**Background**

We supply multirotor parts to small builders of camera aircraft. They fit their own motors, electronics, battery and camera. They need a bare three-arm drone frame in the 650 mm class, to be carried by car and flown from open fields. We expect to sell 2,000 a year.

The maker is a small machine shop with its own circuit-board line. There is no budget for moulds or press tools, and one person assembles each frame with hand tools.

**Goals**

- Carry a coaxial motor pair with 10-inch propellers on each arm. The discs stay at least 35 mm clear of the body and legs.
- Pack within 630 × 230 × 170 mm as a bare frame, in under two minutes, with one hand tool and all motor leads left connected.
- Weigh no more than 450 g.
- Cost no more than 40 euros to make.
- Give a deck reaching at least 200 mm ahead of the hub, for boards and a canopy that will be cut to suit.
- Leave at least 95 mm between the tray's mounting face and the ground.

**Constraints**

- Each motor pair pulls up to 13 N and weighs 150 g with its propellers. Its mount has two M3 screws 33 to 34 mm apart along the arm. Six leads, each 3.5 mm thick, run inside the arm.
- The flight controller has M3 holes on a 30.5 mm square, or on a 45 mm square turned by 45 degrees.
- The battery and camera tray takes four M3 screws on 103 × 58 mm, and an accessory plate four on 76 × 74 mm. Battery straps are 15 mm wide.
- The tray carries a 0.4 kg camera and a 0.3 kg battery, at 3 g.
- The finished aircraft weighs up to 1.5 kg and lands at 3 g. Sometimes one side touches first while drifting, with ground friction of 0.5.
- A sideways knock of 20 N at an arm tip must not put the arm out of place.
- It is used on damp grass.

## Design

**Three arms and a narrow case**

The case sets the layout. Three arms long enough for 10-inch propellers spread about 600 mm across the front, and the case allows 230. Rigid arms are out. Arms that unplug would pack smaller, but the leads must stay connected. So the two front arms swing back beside the tail arm, which stays fixed. The packed length is then nose to tail tip.

I draw the frame on its back, legs up, with x running from the hub to the tail. The main plate, uppermost in flight, is at the bottom of the drawing. A belly plate lies 15 mm from it, with the arms clamped between the two.

The front arms pivot 85.5 mm from the hub and stand at 118 degrees to the tail. Each arm reaches 256 mm past its outer bolt, which puts the motors on a circle of about 640 mm. The tightest propeller gap is at the tail: the motor axis is at about x = 321, the disc begins at 194 and the main plate ends at 153. That leaves about 41 mm.

**The tube is sized by its leads**

A 15 mm square aluminium tube with a 1 mm wall has a 13 mm bore. An M3 bolt through the middle leaves a lane 5 mm wide on each side, and three 3.5 mm leads stack in each. A 12 mm tube would leave lanes of exactly 3.5 mm, with no room to draw the leads through.

Strength is no problem. At the pivot the moment is 13 N × 235 mm = 3.1 N m. With the bolt hole taken out, the section has about 1,525 mm⁴, so the stress is 3,055 × 7.5 / 1,525 = 15 MPa, against about 170 MPa at yield. The tube itself bends about 0.4 mm at full thrust. I take 6063-T6, a common extrusion grade, sawn and drilled, and clear anodised against damp grass. One drawing serves both front arms, since the second is the first rolled over.

**Locking an arm without a screw through its leads**

The pivot bolt squeezes the plates onto the tube with 600 N. Two faces at a friction of 0.2, with a lever of about 6.7 mm, give 1.6 N m. That holds an arm wherever it is left, since its weight with motors makes about 0.4 N m. It does not hold against a 20 N knock at the tip, which makes 5.1 N m. The arm needs positive stops.

The obvious lock is a second bolt through the heel. The user would then push a screw through a tube full of leads at every flight. I put the lock screw beside the heel instead, 29.5 mm inboard of the pivot and 0.15 mm off the tube's front side, so the arm cannot swing back. A small flat on the heel's rear corner lies against the front leg plate, so it cannot swing forward. The knock puts 5,120 / 29.5 = 174 N on the screw. That bends its core to about 174 × 15 / 8 / 1.34 = 243 MPa, and the clamping adds 134. Class 8.8 yields at 640, and must still be specified. The flat pushes square to the leg plate with a lever of 26 mm, so it takes 5,120 / 26 = 197 N. In a strip as wide as the plate's 16 mm tab, that makes at most 197 × 15 / 4 / 15.4 = 48 MPa, against 380. Between the stops there is about 0.4 degrees, plus what the legs' slots and the screw holes allow. The clamp of the lock screw takes this up by friction.

The heel's rear wall is cut away, 11 mm high, to 7 mm short of the pivot. The heel therefore swings off the leads and leaves them lying. Its corner sweeps a radius of 34.8 mm, and the nearest post begins 35.6 mm from the pivot.

In flight the root moment also tries to slide the plates along the tube: 3,055 / 17.4 mm between plate centres is 176 N. The pivot bolt and lock screw give 1,200 × 0.2 = 240 N a face.

The tail arm is the same tube with a closed heel and two bolts 25 mm apart. The knock puts 20 × 281 / 25 = 225 N on the outer bolt, or 38 MPa of bearing in the two walls, again far below yield.

**Sheet for plates and legs**

Carbon sheet would save about 30 g on the two plates, but it costs several times as much and conducts under the boards. Against 40 euros it loses. Aluminium of 1.6 mm would weigh and flex about the same as 2.4 mm glass-epoxy. A leg cut from it would see 2.25 times the stress, about 169 MPa in a bad landing, and ordinary 5754 sheet would stay bent. So both plates and all four leg plates are 2.4 mm FR4, drilled and routed on the board line with no tooling. The cutter asks for rounded inside corners, and for reliefs wherever a square tongue must seat. Windows take out weight.

**Two legs that hold themselves in**

Each leg is two plates 25 mm apart, tied by two nylon spacers. A plate has a tab in the main plate, a neck in the belly plate and a 15 mm high shoulder between them, so the arm bolts trap the legs without brackets. The shoulders also stop the arms: the open heel on the front plate's face, the folded tube against the outer edges.

A 1.5 kg landing at 3 g gives 44 N, or 11 N a plate. If one leg touches first, each of its plates takes 22 N and 11 N of drag. Below the spacers, the weakest section is beside the shin window, 69 mm from the foot and 10.6 mm wide: 11 × 69 / (10.6 × 2.4² / 6) = 75 MPa, against about 380 MPa in bending. Nearer the body the spacers make the two plates work together. With no help from them, a plate would see 11 × 108 / (7.1 × 2.4² / 6) = 174 MPa beside the thigh window, which it still stands.

A third leg would add about 22 g. I leave it off. The feet alone span only 30 mm fore and aft, so the aircraft would tip over them, and propellers still turning can then cut someone. A 5 mm glass-epoxy rod, 160 mm long, therefore runs through the two feet of each leg as a rail. It reaches 80 mm ahead of and behind the middle of the three motors, where the builder must balance the aircraft.

The rails lie 3.5 mm above the ends of the feet, so the frame leans up to 3.7 degrees before a rail's end touches. That leaves 71 mm between this end and a centre of mass as high as the arms. A friction of 0.5 asks for 137 × 0.5 = 69 mm. The battery and camera hang lower, which adds to the margin.

All 44 N on the rear end of one rail, 76 mm from the nearest foot, gives 44 × 76 / 12.3 = 272 MPa in the rod. With 22 N of drag across the rail the load is 49.2 N, and the stress 49.2 × 76 / 12.3 = 304 MPa. The sheet stands about 380 MPa, and a rod with all its fibres lengthwise stands more. The nearest foot then takes 44 × 105 / 27.4 = 169 N, and that drag pushes it sideways with 22 × 105 / 27.4 = 84 N. How the leg plate bears both together is to be tested. A plate with a free foot buckles at about 77 N, but the rail holds the foot in line with the spacers, which makes it about 4 × 77 = 308 N.

**Screws, posts and order of assembly**

Every thread is M3. Six M3 × 25 cap screws with captive spring washers pass through both plates into broaching nuts pressed into the belly plate, so the nuts stay put when a lock screw comes out. The four arm bolts also have a locking patch. The lock screws have none, because folding would wear it away. If one shakes out, the pivot bolt's 600 × 0.2 = 120 N a face is less than the 176 N above, and the arm could fold in flight. Before release each lock screw must get a clip that keeps it from turning, which adds a little to the packing time. Its shape is still to be worked out: it has to hold the head at whatever angle the half turn leaves it, and come off without a second tool. There are no crush sleeves, which saves parts, so the screws are set by angle: half a turn past the washer's first touch.

Bought nylon posts carry the tray and the accessory plate. The accessory plate's posts stand on the main plate and rise through windows in the belly plate. Two 24 × 5 mm slots take the battery straps, one lying on the other; the straps are packed loose.

The nuts and tray posts go into the belly plate first. The legs are threaded through it foot first and tied, and the rails are pressed through their feet with a drop of epoxy in each hole. The main plate, with its posts, is laid on the leg tabs. Then the tail arm and each front arm slide in and are bolted from the main plate's side. If a lead's plug is too wide for the lanes, the builder takes out that arm's two screws, draws it through and sets the screws again by angle. An arm can be changed by taking out its own two screws.

**Against the brief**

- Propeller clearance: met, about 41 mm at the tail, against 35.
- Packed size: met as supplied, 565 × 206 × 149 mm within 630 × 230 × 170. The clips have 170 − 149 = 21 mm of height left.
- Packing time: to be tested. One 2.5 mm key turns two screws 12 turns each. The leads need about 25 mm of slack, also to be tried.
- Mass: met as supplied, to be checked with the clips. The pieces add up to about 409 g with straps, over my own budget of 375 g. That leaves 450 − 409 = 41 g for the clips.
- Finished weight: missed with the full load, 409 + 3 × 150 + 700 = 1,559 g before tray and electronics, against 1,500. The buyer must be asked which load to cut, or the landing sums redone for more.
- Cost: not costed. Parts and labour must be priced at 2,000 a year, and seating the nuts and rails with hand tools tried. Glass-epoxy, stock tube, one leg plate used four times and one front arm used twice all serve it.
- Deck: met, 223 mm ahead of the hub, against 200.
- Ground clearance: met, 143 − 17.4 − 18 = 107.6 mm with the frame level, and about 104 mm at the rear tray posts when it leans back on its rails, against 95.
- Motor mounts, leads, controller, tray and accessory patterns: met. Mount screws fit from 32 mm apart, and 10.5 mm of leads in a 13 mm lane. The controller has its 30.5 mm square, and slots 27.6 to 34.4 mm out for the other's 31.8. The posts stand on 103 × 58 and 76 × 74 mm.
- Tray load: 5.2 N a post at 3 g, with the load centred on the posts. The sag of the belly plate is to be tested.
- Thrust: missed as supplied, because a lock screw without a clip can shake out and let its arm fold. The tubes and their clamping meet it by calculation, if the screws are set correctly. The flex of the plates and the hold of the clipped lock screws are to be tested at full thrust.
- Landing: met by calculation, at 1.5 kg, on level ground and with the aircraft balanced at the middle of the motors. Buckling, the bending of a leg plate when a rail's end drags sideways, and drifting landings in which a rail's end could dig into the grass, are to be tested.
- Knock: missed as supplied on the front arms, because one that has lost its lock screw has 1.6 N m of friction against 5.1 N m. With the lock screws in place the stops meet it, as the two bolts do on the tail arm.
- Damp grass: open. The blackened press nuts will rust and must be plated or stainless; then the frame is to be tested.

These weak spots stay open. On a slope, or if a rail digs in, the aircraft can still tip, and propellers still turning can cut someone. Before release it needs a stance that reaches further both ahead and behind, and its added weight must share the 41 g left with the clips. The model still lacks the lock screws' clips. A rail shares a knock between its two plates, so about 2 × 56 = 112 N fore or aft breaks a leg at the shin, or less if its spacers work loose. Changing a plate means cutting off the rail and taking out all six long screws. Ordinary M3 tightening would dent the tubes. Wear of 0.05 mm at a pivot lowers its friction to about 1.2 N m. A tube at the thick end of its tolerance leaves the legs slightly loose.

design.py (build123d, millimetres) builds the pieces and their assembly, and ends with product, the parts list, where each made piece names the folder of its shop programs. Its other words: bodies: what moves as one, the first standing still; joins: how the copies of a body hold; joints: a tree, each at 0 in the pose drawn; after: joints that move first; holds_by: the pair that keeps a setting, or hand, or load; lifted: off the floor for this move; stops: copies that meet at the end of a range; order: each copy with the way it comes from, and how far; show: about six seconds of the product at work; comes_out: pulls right out; beside: lies by the product; yearly: how many are made in a year; spec: the ratings, loads, sizes and flows of such a product; tools: tool points with their payload.

FILE: design.py
"""Scorpion Y650 folding three-arm multirotor frame, lying on its back: legs up, tail arm along +x."""
import math

from build123d import *


# Screws: all M3
THREAD, PITCH = 3, 0.5
SCREW_HOLE = 3.2
BOLT_LENGTH, BOLT_HEAD_D, BOLT_HEAD_H = 25, 5.5, 3  # ISO 4762
BOLT_KEY, BOLT_SOCKET, BOLT_EDGE = 2.5, 1.6, 0.25
WASHER_D, WASHER_THICK, WASHER_RIM = 7, 0.6, 0.5  # conical spring washer, captive under each bolt's head (DIN 6900-5)
WASHER_FREE, WASHER_PRESSED = 0.85, 0.1  # pressed so far, it clamps with 600 N
SCREW_LENGTH, SCREW_HEAD_D, SCREW_HEAD_H = 10, 5.7, 1.65  # ISO 7380
SCREW_KEY, SCREW_SOCKET, SCREW_CROWN_D, SCREW_RIM, SCREW_DOME = 2, 1.1, 2.5, 0.3, 3
POINT = 0.35  # chamfer at a screw's tip
NUT_D, NUT_H, NUT_SHANK_D, NUT_SHANK_H = 5.56, 1.5, 4.2, 1.5  # broaching nut for laminate, KF2-M3 pattern

# Arms
TUBE, TUBE_CORNER = 15, 0.5
TUBE_WALL, TUBE_FILLET = 1, 0.4
ARM_REACH = 256  # pivot to tip
ARM_HEEL, HEEL_LEAD = 34, 0.5  # pivot to inner end, and the chamfer by which it slides between the plates
TAIL_BOLT_PITCH = 25
MOUNT_HOLE, MOUNT_SLOT = 37, 5  # from the tip: takes the 33 to 34 mm cross mount of a 28 mm outrunner
PIVOT_RADIUS, PIVOT_ANGLE = 85.5, 120
OPEN_ANGLE = 118  # front arm to tail arm, in flight
LOCK_ALONG = 29.5  # the lock screw stands in the way of the heel's front side
LOCK_PLAY, STOP_PLAY = 0.15, 0.05
STOP_FLAT = 1.5  # along the heel's rear corner, which lies flat on the front leg plate
LEAD_WAY, LEAD_WAY_END = 11, 7  # the motor leads' opening in the heel's rear wall: its height, and its end short of the pivot
EDGE = 0.3  # chamfer on the leads' opening and on the spacers

# The stack, which rests on its bolt heads
SHEET = 2.4  # stock glass-epoxy sheet
WASHER_H = WASHER_FREE - WASHER_PRESSED
MAIN_Z = BOLT_HEAD_H + WASHER_H
ARM_Z = MAIN_Z + SHEET
BELLY_Z = ARM_Z + TUBE
TOP_Z = BELLY_Z + SHEET
TAB_PLAY = 0.3  # of a leg's tongue in its slot, both ways
CORNER = 1.3  # sharp window corners keep the router's radius

# Round nylon standoffs
SPACER_D, SPACER_LENGTH = 6, 25
POST_D, POST_LENGTH = 7, 18
THREAD_DEPTH = 8.5
DECK_POST_X, DECK_POST_Y = (-53.5, 22.5), 37
TRAY_POST_X, TRAY_POST_Y = (-33, 70), 29

# Outlines and windows are corners (x, y, radius) on the +y side; the other side is their mirror image.
WING = [(-76, 79, 90), (-69, 103, 2), (-52, 103, 3), (-29, 82, 55)]
# Main plate
MAIN_OUTLINE = [(-223, 15, 9), (-201, 29, 60), (-146, 42.5, 400), (-96, 49, 14), *WING, (30, 72, 250), (153, 6.5, 5)]
MAIN_WINDOWS = {
    "first nose bay": [(-213.5, 3, 2), (-213.5, 13, 2), (-174, 19, 9), (-167, 8, 6), (-166, 3, 2)],
    "second nose bay": [(-161, 1.8, 3), (-164, 11, 14), (-169, 19.5, 3), (-131, 25.5, 10), (-122.5, 12, 14), (-122.5, 1.8, 2)],
    "third nose bay": [(-119, 1.8, 2), (-119, 13, 14), (-124, 24.5, 2), (-76, 29, 5), (-73, 1.8, 3)],
    "front nose rim": [(-206, 23, 1), (-157, 30.5, 2), (-149, 38.2, CORNER), (-184, 30.5, 120)],
    "rear nose rim": [(-151, 31.5, CORNER), (-143.5, 39, 3), (-99, 44, 2), (-102, 37, 2)],
    "shoulder": [(-95, 35, 2), (-76, 36, 30), (-62, 44, 8), (-57, 58, 5), (-66, 66, 4), (-79, 59, 12)],
    "hip": [(-12, 53, 3), (-12, 62, 3), (-1, 62, 3), (-1, 53, 3)],
    "flank": [(18.5, 68, 3), (18.5, 52, 3), (29, 45, 8), (32, 24, 4), (56, 35, 20), (74, 45.5, 2.5), (44, 59.5, 200)],
    "tail": [(69, 26, 2.5), (88, 38, 7), (133, 13, 2), (133, 5, 2), (92, 5, 4)],
}
CROSS_WINDOW_X, CROSS_WINDOW = -54, (56, 20)
HUB_HOLE = 31
BOARD_SQUARE = 30.5  # flight controller, 30.5 mm pattern
BOARD_SLOT_RADIUS, BOARD_SLOT = 31, 10  # flight controller, 45 mm pattern turned by 45 degrees
CANOPY_SLOTS = [(-206, 17.5, 9, 14), (-119, 30.5, 7, 16), (80, 38, 30, 8)]  # x, y, angle, length
SPINE_SLOT_X, SPINE_SLOT = -181, 9
RIB_SLOT = 2.2  # width of the canopy and spine slots

# Belly plate
BELLY_OUTLINE = [(-79, 5, 6), (-88, 18, 25), (-114, 30.5, 1.5), (-95, 48, 60), *WING, (20, 71, 130), (80, 30, 120), (100, 7, 3)]
BELLY_WINDOWS = {
    "wing tip": [(-68, 82, 5), (-63.5, 100, 3), (-53, 100, 3), (-32.5, 82, CORNER)],
    "shoulder": [(-98, 35.5, 2.5), (-70, 37, 30), (-53, 53, 20), (-52, 68, 5), (-76, 68, 6), (-85, 52, 60)],
    "horn": [(-98, 31, CORNER), (-62, 31.5, 3), (-63, 23, 4), (-80, 18, 6)],
    "chest": [(-74, 3, 2), (-79, 14, 2), (-69, 14, 5), (-57, 3, CORNER)],
    "front post": [(-59, 42, 4), (-48, 42, 6), (-36, 18, 20), (-35, 4, 4), (-48, 5, 8), (-58, 26, 25)],
    "hip": [(-11, 39.5, 2), (-11, 65.5, 2), (3, 65.5, 2), (3, 39.5, 6)],
    "rear post": [(17.5, 29, 4), (17.5, 59, 3), (33, 51, 30), (52.5, 34.5, 2), (31, 19, 2)],
}
BELLY_OVAL_X, BELLY_OVAL = -1, (64, 41)
TAIL_OVAL_X, TAIL_OVAL = 42.5, (37, 14)
STRAP_SLOT_Y, STRAP_SLOT = 25.5, (24, 5)

# Legs: corners are (distance from the centre line, height above the main plate, radius)
ROOT_IN = 39  # shoulder between the plates
NECK_IN, NECK_OUT = 43, 63
NECK_RISE = 3  # straight edge by which the neck enters its slot
TAB_IN, TAB_OUT, TAB_LEAD = 45, 61, 0.6
RELIEF = 2  # at the inside corners of neck, tab and their slots
LEG_HEIGHT = 143
LEG_OUTER = [(84, 42, 65), (101, 82, 110), (95.5, LEG_HEIGHT, 4)]
LEG_INNER = [(85, LEG_HEIGHT, 4), (82.5, 71, 95), (65, 39, 80)]
LEG_WINDOWS = {
    "thigh": [(51, 20.5, CORNER), (66.5, 36, 2), (72, 35, 2), (57.5, 20.5, 2)],
    "knee": [(75, 48.5, 2), (81.5, 60.5, 2), (86, 58.5, 2), (79.5, 46.5, 2)],
    "shin": [(85.5, 72, 2), (88.5, 95, 2), (94.5, 95, 2), (90, 71, 2)],
    "foot": [(87.5, 118, 2), (87.8, 129, 2), (93.2, 129, 2), (94, 118, 2)],
}
LEG_TIES = [(71, 42), (84, 65)]
LEG_RAIL = (90.4, 137)
RAIL_D, RAIL_LENGTH, RAIL_X = 5, 160, 5  # a rod through both feet of a leg, its middle level with that of the three motors
LEG_WAY = [(0, -2.7), (-19, -19.5), (-12.5, -22), (-7, -30), (0, -60)]  # moves that draw a leg out through its slot

# Battery straps, rolled up beside the frame
STRAP_WIDTH, STRAP_THICK, STRAP_PITCH, STRAP_CORE, STRAP_HALF_TURNS = 15, 1.7, 2, 3, 10
STRAP_TAIL, BUCKLE, BUCKLE_BAR = 6, (10, 3), 2.5
STRAP_PLACES = [(-257, -100, -125), (-215, -127, 80)]  # x, y, angle

SIDES = (1, -1)
UP = (Align.CENTER, Align.CENTER, Align.MIN)
DOWN = (Align.CENTER, Align.CENTER, Align.MAX)


def both_sides(points):
    return [(x, side * y) for side in SIDES for x, y in points]


def arm_place(side):
    """Pivot and heading of an arm: side 1 is the far one, -1 the near one, which is rolled over, 0 the tail."""
    heading = Rot(0, 0, side * (OPEN_ANGLE - PIVOT_ANGLE)) * Rot(180 if side < 0 else 0, 0, 0)
    return Rot(0, 0, side * PIVOT_ANGLE) * Pos(PIVOT_RADIUS, 0, ARM_Z + TUBE / 2) * heading


def on_arm(side, along, across=0):
    point = (arm_place(side) * Pos(along, across)).position
    return point.X, point.Y


ARM_HOLES = [(0, 0), (ARM_REACH - MOUNT_HOLE, 0)]
TAIL_ARM_HOLES = [(-TAIL_BOLT_PITCH, 0), *ARM_HOLES]
STOP_FACE = [(STOP_FLAT - ARM_HEEL, -TUBE / 2), (-ARM_HEEL, STOP_FLAT * math.tan(math.radians(OPEN_ANGLE - 90)) - TUBE / 2)]
PIVOTS = [on_arm(side, 0) for side in SIDES]
TAIL_BOLTS = [on_arm(0, 0), on_arm(0, -TAIL_BOLT_PITCH)]
LOCKS = [on_arm(side, -LOCK_ALONG, (TUBE + THREAD) / 2 + LOCK_PLAY) for side in SIDES]
ARM_BOLTS = PIVOTS + TAIL_BOLTS
NUTS = ARM_BOLTS + LOCKS
LEG_FRONT = round(on_arm(1, *STOP_FACE[0])[0] + STOP_PLAY, 1)  # the front leg plate stops the open arm's heel
ROOT_OUT = round(PIVOTS[0][1] - TUBE / 2 - STOP_PLAY, 1)  # the rear leg plate stops the folded arm
LEG_X = LEG_FRONT + SHEET + SPACER_LENGTH / 2
LEG_PLATE_X = [LEG_X - (SPACER_LENGTH + SHEET) / 2, LEG_X + (SPACER_LENGTH + SHEET) / 2]
DECK_POSTS = both_sides([(x, DECK_POST_Y) for x in DECK_POST_X])
TRAY_POSTS = both_sides([(x, TRAY_POST_Y) for x in TRAY_POST_X])
KEY_HOLES = both_sides([(TRAY_POST_X[0], TRAY_POST_Y)])  # a hex key reaches the front tray posts' screws
BOARD_HOLES = both_sides([(side * BOARD_SQUARE / 2, BOARD_SQUARE / 2) for side in SIDES])


def rounded(corners):
    """A polygon with its own radius at each corner."""
    with BuildSketch() as shape:
        Polygon(*[(x, y) for x, y, _ in corners], align=None)
        for x, y, radius in corners:
            if radius:
                fillet(shape.vertices().sort_by_distance((x, y, 0))[0], radius)
    return shape.sketch


def mirrored(corners):
    return [(x, -y, radius) for x, y, radius in reversed(corners)]


def oval(length, width):
    """A four-centre oval, longer along x."""
    a, b = length / 2, width / 2
    diagonal = math.hypot(a, b)
    end = diagonal * (diagonal - a + b) / (2 * a)
    flank = diagonal * (diagonal + a - b) / (2 * b)
    reach = end / (flank - end)
    x, y = (a - end) * (1 + reach), (flank - b) * reach
    with BuildSketch() as shape:
        with BuildLine():
            for side in SIDES:
                ThreePointArc((side * x, -y), (side * a, 0), (side * x, y))
                ThreePointArc((-x, side * y), (0, side * b), (x, side * y))
        make_face()
    return shape.sketch


def leg_slots(inner, outer):
    """Four slots with relieved corners, for tongues that reach from inner to outer."""
    width, length = SHEET + TAB_PLAY, outer - inner + TAB_PLAY
    with BuildSketch() as slots:
        with Locations(*both_sides([(x, (inner + outer) / 2) for x in LEG_PLATE_X])):
            Rectangle(width, length)
            with GridLocations(width, length - RELIEF, 2, 2):
                Circle(RELIEF / 2)
    return slots.sketch


def make_main_plate():
    with BuildPart() as plate:
        with BuildSketch():
            add(rounded(MAIN_OUTLINE + mirrored(MAIN_OUTLINE)))
            for window in MAIN_WINDOWS.values():
                add([rounded(window), rounded(mirrored(window))], mode=Mode.SUBTRACT)
            with Locations((CROSS_WINDOW_X, 0)):
                add(oval(*CROSS_WINDOW), rotation=90, mode=Mode.SUBTRACT)
            Circle(HUB_HOLE / 2, mode=Mode.SUBTRACT)
            with PolarLocations(BOARD_SLOT_RADIUS, 4):
                SlotOverall(BOARD_SLOT, SCREW_HOLE, mode=Mode.SUBTRACT)
            for x, y, angle, length in CANOPY_SLOTS:
                with Locations(*[Location((x, side * y), side * angle) for side in SIDES]):
                    SlotOverall(length, RIB_SLOT, mode=Mode.SUBTRACT)
            with Locations((SPINE_SLOT_X, 0)):
                SlotOverall(SPINE_SLOT, RIB_SLOT, mode=Mode.SUBTRACT)
            add(leg_slots(TAB_IN, TAB_OUT), mode=Mode.SUBTRACT)
        extrude(amount=SHEET)
        with Locations(*ARM_BOLTS, *LOCKS, *DECK_POSTS, *BOARD_HOLES, *KEY_HOLES):
            Hole(SCREW_HOLE / 2)
    return plate.part


def make_belly_plate():
    with BuildPart() as plate:
        with BuildSketch():
            add(rounded(BELLY_OUTLINE + mirrored(BELLY_OUTLINE)))
            for window in BELLY_WINDOWS.values():
                add([rounded(window), rounded(mirrored(window))], mode=Mode.SUBTRACT)
            with Locations((BELLY_OVAL_X, 0)):
                add(oval(*BELLY_OVAL), mode=Mode.SUBTRACT)
            with Locations((TAIL_OVAL_X, 0)):
                add(oval(*TAIL_OVAL), rotation=90, mode=Mode.SUBTRACT)
            with Locations(*both_sides([(BELLY_OVAL_X, STRAP_SLOT_Y)])):
                RectangleRounded(*STRAP_SLOT, CORNER, mode=Mode.SUBTRACT)
            add(leg_slots(NECK_IN, NECK_OUT), mode=Mode.SUBTRACT)
        extrude(amount=SHEET)
        with Locations(*NUTS):
            Hole(NUT_SHANK_D / 2)
        with Locations(*TRAY_POSTS):
            Hole(SCREW_HOLE / 2)
    return plate.part


def make_leg_plate():
    neck_top = TUBE + SHEET
    outline = [
        (NECK_IN, neck_top, 0), (NECK_IN, TUBE, 0), (ROOT_IN, TUBE, TAB_LEAD), (ROOT_IN, 0, TAB_LEAD),
        (TAB_IN, 0, 0), (TAB_IN, -SHEET, TAB_LEAD), (TAB_OUT, -SHEET, TAB_LEAD), (TAB_OUT, 0, 0),
        (ROOT_OUT, 0, TAB_LEAD), (ROOT_OUT, TUBE, TAB_LEAD), (NECK_OUT, TUBE, 0), (NECK_OUT, neck_top + NECK_RISE, CORNER),
        *LEG_OUTER, *LEG_INNER,
    ]
    with BuildPart() as plate:
        with BuildSketch():
            add(rounded(outline))
            for window in LEG_WINDOWS.values():
                add(rounded(window), mode=Mode.SUBTRACT)
            with Locations((NECK_IN - RELIEF / 2, TUBE), (NECK_OUT + RELIEF / 2, TUBE), (TAB_IN - RELIEF / 2, 0), (TAB_OUT + RELIEF / 2, 0)):
                Circle(RELIEF / 2, mode=Mode.SUBTRACT)
        extrude(amount=SHEET)
        with Locations(LEG_RAIL):
            Hole(RAIL_D / 2)
        with Locations(*LEG_TIES):
            Hole(SCREW_HOLE / 2)
    return plate.part


def drilled_tube(holes):
    """An arm along x, with its outer bolt at the origin and the motor mount at its tip."""
    with BuildPart() as tube:
        with BuildSketch(Plane.YZ.offset(-ARM_HEEL)):
            RectangleRounded(TUBE, TUBE, TUBE_CORNER)
            RectangleRounded(TUBE - 2 * TUBE_WALL, TUBE - 2 * TUBE_WALL, TUBE_FILLET, mode=Mode.SUBTRACT)
        extrude(amount=ARM_HEEL + ARM_REACH)
        with Locations(*holes):
            Hole(SCREW_HOLE / 2)
        with BuildSketch():
            with Locations((ARM_REACH, 0)):
                SlotCenterToCenter(2 * MOUNT_SLOT, SCREW_HOLE)
        extrude(amount=TUBE, both=True, mode=Mode.SUBTRACT)
        with BuildSketch(Plane.XZ):
            with Locations(*both_sides([(-ARM_HEEL, TUBE / 2)])):
                RegularPolygon(HEEL_LEAD, 4)
        extrude(amount=TUBE, both=True, mode=Mode.SUBTRACT)
    return tube.part


def make_arm():
    """A folding arm. Its heel is open to the rear, so it swings away from the motor leads and leaves them lying between pivot and hub."""
    with BuildPart() as arm:
        add(drilled_tube(ARM_HOLES))
        with BuildSketch(Plane.XZ):
            with Locations((-ARM_HEEL, 0)):
                SlotOverall(2 * (ARM_HEEL - LEAD_WAY_END), LEAD_WAY)
        extrude(amount=TUBE, mode=Mode.SUBTRACT)
        chamfer(arm.edges(Select.LAST).filter_by(Plane.XZ).filter_by_position(Axis.X, EDGE - ARM_HEEL, 0), EDGE)
        with BuildSketch():
            Polygon((-ARM_HEEL, -TUBE / 2), *STOP_FACE, align=None)
        extrude(amount=TUBE, both=True, mode=Mode.SUBTRACT)
    return arm.part


def make_tail_arm():
    return drilled_tube(TAIL_ARM_HOLES)


def standoff(diameter, length):
    with BuildPart() as spacer:
        Cylinder(diameter / 2, length, align=UP)
        chamfer(spacer.edges().filter_by(GeomType.CIRCLE), EDGE)
        with Locations(Plane.XY.offset(length), Plane.XY.reverse()):
            Hole(THREAD / 2, THREAD_DEPTH)
    return spacer.part


def make_spacer():
    return standoff(SPACER_D, SPACER_LENGTH)


def make_foot_rail():
    with BuildPart() as rail:
        Cylinder(RAIL_D / 2, RAIL_LENGTH)
        chamfer(rail.edges().filter_by(GeomType.CIRCLE), EDGE)
    return rail.part


def make_tray_post():
    return standoff(POST_D, POST_LENGTH)


def make_bolt():
    """A cap screw and its captive spring washer, as tightened; the washer's rim bears on z = 0."""
    with BuildPart() as bolt:
        with Locations((0, 0, WASHER_H)):
            Cylinder(BOLT_HEAD_D / 2, BOLT_HEAD_H, align=UP)
            Cylinder(THREAD / 2, BOLT_LENGTH, align=DOWN)
        chamfer(bolt.edges().sort_by(Axis.Z)[-1], BOLT_EDGE)
        chamfer(bolt.edges().sort_by(Axis.Z)[0], POINT)
        with BuildSketch(Plane.XY.offset(WASHER_H + BOLT_HEAD_H)):
            RegularPolygon(BOLT_KEY / 2, 6, major_radius=False)
        extrude(amount=-BOLT_SOCKET, mode=Mode.SUBTRACT)
        with BuildSketch(Plane.XZ):
            Polygon((THREAD / 2, WASHER_H - WASHER_THICK), (WASHER_D / 2 - WASHER_RIM, 0), (WASHER_D / 2, 0),
                    (WASHER_D / 2, WASHER_THICK), (BOLT_HEAD_D / 2, WASHER_H), (THREAD / 2, WASHER_H), align=None)
        revolve(axis=Axis.Z)
    return bolt.part


def make_screw():
    crown, rim = (SCREW_CROWN_D / 2, SCREW_HEAD_H), (SCREW_HEAD_D / 2, SCREW_RIM)
    with BuildPart() as screw:
        with BuildSketch(Plane.XZ):
            with BuildLine():
                Polyline(crown, (0, SCREW_HEAD_H), (0, -SCREW_LENGTH), (THREAD / 2 - POINT, -SCREW_LENGTH),
                         (THREAD / 2, POINT - SCREW_LENGTH), (THREAD / 2, 0), (SCREW_HEAD_D / 2, 0), rim)
                RadiusArc(rim, crown, -SCREW_DOME)
            make_face()
        revolve(axis=Axis.Z)
        with BuildSketch(Plane.XY.offset(SCREW_HEAD_H)):
            RegularPolygon(SCREW_KEY / 2, 6, major_radius=False)
        extrude(amount=-SCREW_SOCKET, mode=Mode.SUBTRACT)
    return screw.part


def make_press_nut():
    with BuildPart() as nut:
        Cylinder(NUT_D / 2, NUT_H, align=UP)
        Cylinder(NUT_SHANK_D / 2, NUT_SHANK_H, align=DOWN)
        Hole(THREAD / 2)
    return nut.part


def make_strap():
    with BuildPart() as strap:
        with BuildSketch():
            with BuildLine():
                for turn in range(STRAP_HALF_TURNS):
                    radius = STRAP_CORE + turn * STRAP_PITCH / 2
                    spiral = CenterArc((turn % 2 * STRAP_PITCH / 2, 0), radius, turn % 2 * 180, 180)
                tail = Line(spiral @ 1, spiral @ 1 + Vector(0, STRAP_TAIL))
            trace(line_width=STRAP_THICK)
        extrude(amount=STRAP_WIDTH)
        with BuildSketch(Plane.YZ.offset((tail @ 1).X)):
            with Locations(((tail @ 1).Y + (BUCKLE[0] - BUCKLE_BAR) / 2, STRAP_WIDTH / 2)):
                RectangleRounded(BUCKLE[0], STRAP_WIDTH, BUCKLE_BAR)
                Rectangle(BUCKLE[0] - 2 * BUCKLE_BAR, STRAP_WIDTH - 2 * BUCKLE_BAR, mode=Mode.SUBTRACT)
        extrude(amount=BUCKLE[1] / 2, both=True)
    return strap.part


def leg_place(side, x):
    """A leg plate, upright across the body with its middle plane at x."""
    return Location(Plane((x - side * SHEET / 2, 0, ARM_Z), x_dir=(0, side, 0), z_dir=(side, 0, 0)))


if __name__ == "__main__":
    main_plate, belly_plate, leg_plate = make_main_plate(), make_belly_plate(), make_leg_plate()
    arm, tail_arm, spacer, tray_post = make_arm(), make_tail_arm(), make_spacer(), make_tray_post()
    bolt, screw, press_nut, strap = make_bolt(), make_screw(), make_press_nut(), make_strap()
    foot_rail = make_foot_rail()
    head_down = Rot(180, 0, 0)
    ties = [Pos(LEG_X, side * y, ARM_Z + z) for side in SIDES for y, z in LEG_TIES]
    assembly = Compound(children=[
        Pos(0, 0, MAIN_Z) * main_plate,  # Main plate-1
        Pos(0, 0, BELLY_Z) * belly_plate,  # Belly plate-1
        *[arm_place(side) * arm for side in SIDES],  # Arm
        arm_place(0) * tail_arm,  # Tail arm-1
        *[leg_place(side, x) * leg_plate for side in SIDES for x in LEG_PLATE_X],  # Leg plate
        *[Pos(RAIL_X, side * LEG_RAIL[0], ARM_Z + LEG_RAIL[1]) * Rot(0, 90, 0) * foot_rail for side in SIDES],  # Foot rail
        *[tie * Rot(0, 90, 0) * Pos(0, 0, -SPACER_LENGTH / 2) * spacer for tie in ties],  # Spacer
        *[Pos(x, y, ARM_Z) * spacer for x, y in DECK_POSTS],  # Spacer
        *[Pos(x, y, TOP_Z) * tray_post for x, y in TRAY_POSTS],  # Tray post
        *[Pos(x, y, TOP_Z) * press_nut for x, y in NUTS],  # Press nut
        *[Pos(x, y, MAIN_Z) * head_down * bolt for x, y in ARM_BOLTS],  # Arm bolt
        *[Pos(x, y, MAIN_Z) * head_down * bolt for x, y in LOCKS],  # Lock screw
        *[tie * Rot(0, end * 90, 0) * Pos(0, 0, SPACER_LENGTH / 2 + SHEET) * screw for end in SIDES for tie in ties],  # Screw
        *[Pos(x, y, MAIN_Z) * head_down * screw for x, y in DECK_POSTS],  # Screw
        *[Pos(x, y, BELLY_Z) * head_down * screw for x, y in TRAY_POSTS],  # Screw
        *[Location((x, y), angle) * strap for x, y, angle in STRAP_PLACES],  # Battery strap
    ])


def copies(piece, *numbers):
    return [f"{piece}-{number}" for number in numbers]


FOLDING = [(1, "far", 1), (2, "near", -1)]  # copy number, name, side
LOCK_OUT = 360 * round((BOLT_LENGTH - WASHER_H - SHEET / 2) / PITCH)  # degrees that draw a lock screw's tip back into the main plate
ABOVE, BELOW = {"from": [0, 0, 1], "travel": 40}, {"from": [0, 0, -1], "travel": 40}
# Bare glass-epoxy sheet (380 MPa in bending), drilled and routed in panels, under a glossy black mask
LAMINATE = {"material": "FR4", "finish": "black plastic"}
EXTRUSION = {"material": "aluminium 6063-T6", "finish": "aluminium"}
TIP_THRUST, LANDING = 13, 11  # N: a coaxial motor pair at full power; each leg plate when 1.5 kg lands at 3 g
DRAG = 0.5  # a foot's friction on the ground when it lands with drift
PAYLOAD_KG, BATTERY_KG = 0.4, 0.3
POST_PULL = round(3 * 9.81 * (PAYLOAD_KG + BATTERY_KG) / len(TRAY_POSTS), 1)  # N: both hang from the tray posts, at 3 g


def nylon(diameter, length):
    threads = [{"male": False, "d": THREAD, "pitch": PITCH, "from": [0, 0, start], "to": [0, 0, end]}
               for start, end in ((0, THREAD_DEPTH), (length, length - THREAD_DEPTH))]
    return {"bought": f"round nylon standoff M3 x {length}, female-female, outside {diameter}", "material": "PA6", "finish": "white plastic",
            "grams": 0.7, "threads": threads}


def sprung_screw(locking=""):
    return {"bought": f"socket cap screw M3 x {BOLT_LENGTH} with captive conical spring washer DIN 6900-5{locking}", "material": "steel", "finish": "zinc steel",
            "grams": 2, "threads": [{"male": True, "d": THREAD, "pitch": PITCH, "from": [0, 0, 0], "to": [0, 0, WASHER_H - BOLT_LENGTH]}]}


def slid_in(side):
    """An arm goes in between the plates along its own length."""
    heading = math.radians(side * OPEN_ANGLE)
    return {"from": [math.cos(heading), math.sin(heading), 0], "travel": 110}


def foot(side, x):
    return [x, side * (LEG_OUTER[-1][0] + LEG_INNER[0][0]) / 2, ARM_Z + LEG_HEIGHT]


# The frame is sold without motors, boards, battery or leads, so it has no drives and no cables.
# The six leads of a motor pair pass the arm's bolts in two lanes 5 wide and 13 high, and leave at the heel.
# The tray posts take the battery and camera tray.
product = {
    "name": "Scorpion Y650 folding tricopter frame",
    "yearly": 2000,
    "pieces": {
        "Main plate": {"folder": "main_plate", **LAMINATE},
        "Belly plate": {"folder": "belly_plate", **LAMINATE},
        "Leg plate": {"folder": "leg_plate", **LAMINATE},
        "Arm": {"folder": "arm", **EXTRUSION},
        "Tail arm": {"folder": "tail_arm", **EXTRUSION},
        "Spacer": nylon(SPACER_D, SPACER_LENGTH),
        "Tray post": nylon(POST_D, POST_LENGTH),
        # Pressed through both feet of a leg, with a drop of epoxy in each hole
        "Foot rail": {"bought": f"pultruded glass-epoxy rod {RAIL_D} x {RAIL_LENGTH}", **LAMINATE, "grams": 6},
        # The nut's knurl, 4.68 across, cuts itself into the laminate; it is drawn at the size of its hole
        "Press nut": {"bought": "broaching nut M3 with knurled shank", "material": "steel", "finish": "blackened steel", "grams": 0.3,
                      "threads": [{"male": False, "d": THREAD, "pitch": PITCH, "from": [0, 0, NUT_H], "to": [0, 0, -NUT_SHANK_H]}]},
        # All six are set by angle, half a turn past the washer's first touch, so the patch's drag takes nothing from the 600 N.
        # The plates carry that force to the tube's side walls and sink 0.07 under it.
        # The arm bolts stay in for good; the lock screws come out at each fold, so their washers alone secure them.
        "Arm bolt": sprung_screw(" and nylon locking patch DIN 267-28"),
        "Lock screw": sprung_screw(),
        "Screw": {"bought": f"ISO7380 M3x{SCREW_LENGTH}", "finish": "zinc steel"},
        "Battery strap": {"bought": "hook-and-loop battery strap 15 x 250 with buckle", "material": "fabric", "finish": "black fabric", "grams": 5},
    },
    "bodies": {
        "frame": ["Main plate-1"],
        **{f"{name} arm": [f"Arm-{number}"] for number, name, _ in FOLDING},
        **{f"{name} lock screw": [f"Lock screw-{number}"] for number, name, _ in FOLDING},
    },
    "joins": [
        *[[nut, "Belly plate-1", "press"] for nut in copies("Press nut", *range(1, 7))],
        *[[f"Foot rail-{number}", f"Leg plate-{plate}", "press"] for number, _, _ in FOLDING for plate in (2 * number - 1, 2 * number)],
    ],
    "joints": [
        # A lock screw bars the heel and clamps both plates onto it: with the pivot bolt, 240 N of friction a face against 180 N of root shear.
        *[{"name": f"{name} lock", "type": "screw", "on": "frame", "moves": f"{name} lock screw", "at": [*LOCKS[number - 1], MAIN_Z],
           "axis": [0, 0, -1], "pitch": PITCH, "range": [0, LOCK_OUT], "comes_out": True, "lifted": True} for number, name, _ in FOLDING],
        # A pivot bolt gives 1.6 N m of friction, and 1.2 after 0.05 of wear, against 0.4 N m from the weight of an arm with its motors
        *[{"name": f"{name} fold", "type": "hinge", "on": "frame", "moves": f"{name} arm", "at": [*PIVOTS[number - 1], ARM_Z + TUBE / 2],
           "axis": [0, 0, -side], "range": [0, OPEN_ANGLE], "after": {f"{name} lock": LOCK_OUT}, "lifted": True,
           "holds_by": [f"Arm-{number}", "Belly plate-1"]} for number, name, side in FOLDING],
    ],
    "stops": [
        *[{"joint": f"{name} fold", "at": 0, "between": [f"Arm-{number}", f"Leg plate-{2 * number - 1}"]} for number, name, _ in FOLDING],
        *[{"joint": f"{name} fold", "at": OPEN_ANGLE, "between": [f"Arm-{number}", f"Leg plate-{2 * number}"]} for number, name, _ in FOLDING],
    ],
    # Built legs down: the main plate is laid on the legs' tabs, and each arm is slid in and bolted from that side before the next
    "order": [
        {"put": ["Belly plate-1"]},
        {"put": copies("Press nut", *range(1, 7)), **ABOVE},
        {"put": copies("Tray post", 1, 2, 3, 4), **ABOVE},
        {"put": copies("Screw", 13, 14, 15, 16), **BELOW},
        *[{"put": [f"Leg plate-{plate}"], "path": [[0, side * y, z] for y, z in LEG_WAY]}
          for number, _, side in FOLDING for plate in (2 * number - 1, 2 * number)],
        *[{"put": copies("Spacer", 2 * number - 1, 2 * number), "from": [0, side, 0], "travel": 40} for number, _, side in FOLDING],
        {"put": copies("Screw", 1, 2, 3, 4), "from": [1, 0, 0], "travel": 20},
        {"put": copies("Screw", 5, 6, 7, 8), "from": [-1, 0, 0], "travel": 20},
        {"put": copies("Foot rail", 1, 2), "from": [1, 0, 0], "travel": 100},
        {"group": "deck", "steps": [
            {"put": ["Main plate-1"]},
            {"put": copies("Spacer", 5, 6, 7, 8), **ABOVE},
            {"put": copies("Screw", 9, 10, 11, 12), **BELOW},
        ]},
        {"put": ["@deck"], **BELOW},
        {"put": ["Tail arm-1"], **slid_in(0)},
        {"put": copies("Arm bolt", 3, 4), **BELOW},
        *[step for number, _, side in FOLDING
          for step in ({"put": [f"Arm-{number}"], **slid_in(side)}, {"put": [f"Arm bolt-{number}", f"Lock screw-{number}"], **BELOW})],
        {"put": copies("Battery strap", 1, 2), **ABOVE},
    ],
    "tools": [{"on": "Belly plate-1", "at": [sum(TRAY_POST_X) / 2, 0, TOP_Z + POST_LENGTH], "payload_kg": PAYLOAD_KG}],
    "beside": copies("Battery strap", 1, 2),
    "show": [
        {"move": {"far lock": LOCK_OUT, "near lock": LOCK_OUT}, "seconds": 1},
        {"move": {"far fold": OPEN_ANGLE, "near fold": OPEN_ANGLE}, "seconds": 2},
        {"move": {"far fold": 0, "near fold": 0}, "seconds": 2},
        {"move": {"far lock": 0, "near lock": 0}, "seconds": 1},
    ],
    "spec": {
        "grams": 375,
        "mates": [["Main plate-1", f"holes {BOARD_SQUARE}"], ["Tray post-1", "M3"], ["Spacer-5", "M3"]],
        "loads": [  # the frame lies on its back, so up in flight is -z
            *[{"on": f"Tray post-{number}", "newtons": POST_PULL, "way": [0, 0, 1], "at": [x, y, TOP_Z + POST_LENGTH]}
              for number, (x, y) in enumerate(TRAY_POSTS, 1)],
            *[{"on": arm, "newtons": TIP_THRUST, "way": [0, 0, -1], "at": [*on_arm(side, ARM_REACH - (MOUNT_HOLE + MOUNT_SLOT) / 2), BELLY_Z]}
              for arm, side in zip(("Arm-1", "Arm-2", "Tail arm-1"), (*SIDES, 0))],
            *[{"on": f"Leg plate-{number}", "newtons": LANDING, "way": [0, 0, -1], "at": foot(side, x)}
              for number, (side, x) in enumerate([(side, x) for side in SIDES for x in LEG_PLATE_X], 1)],
            # One leg touches first, with drift
            *[{"on": f"Leg plate-{number}", "newtons": round(2 * LANDING * math.hypot(1, DRAG), 1), "way": [DRAG, 0, -1], "at": foot(1, x)}
              for number, x in enumerate(LEG_PLATE_X, 1)],
        ],
    },
}
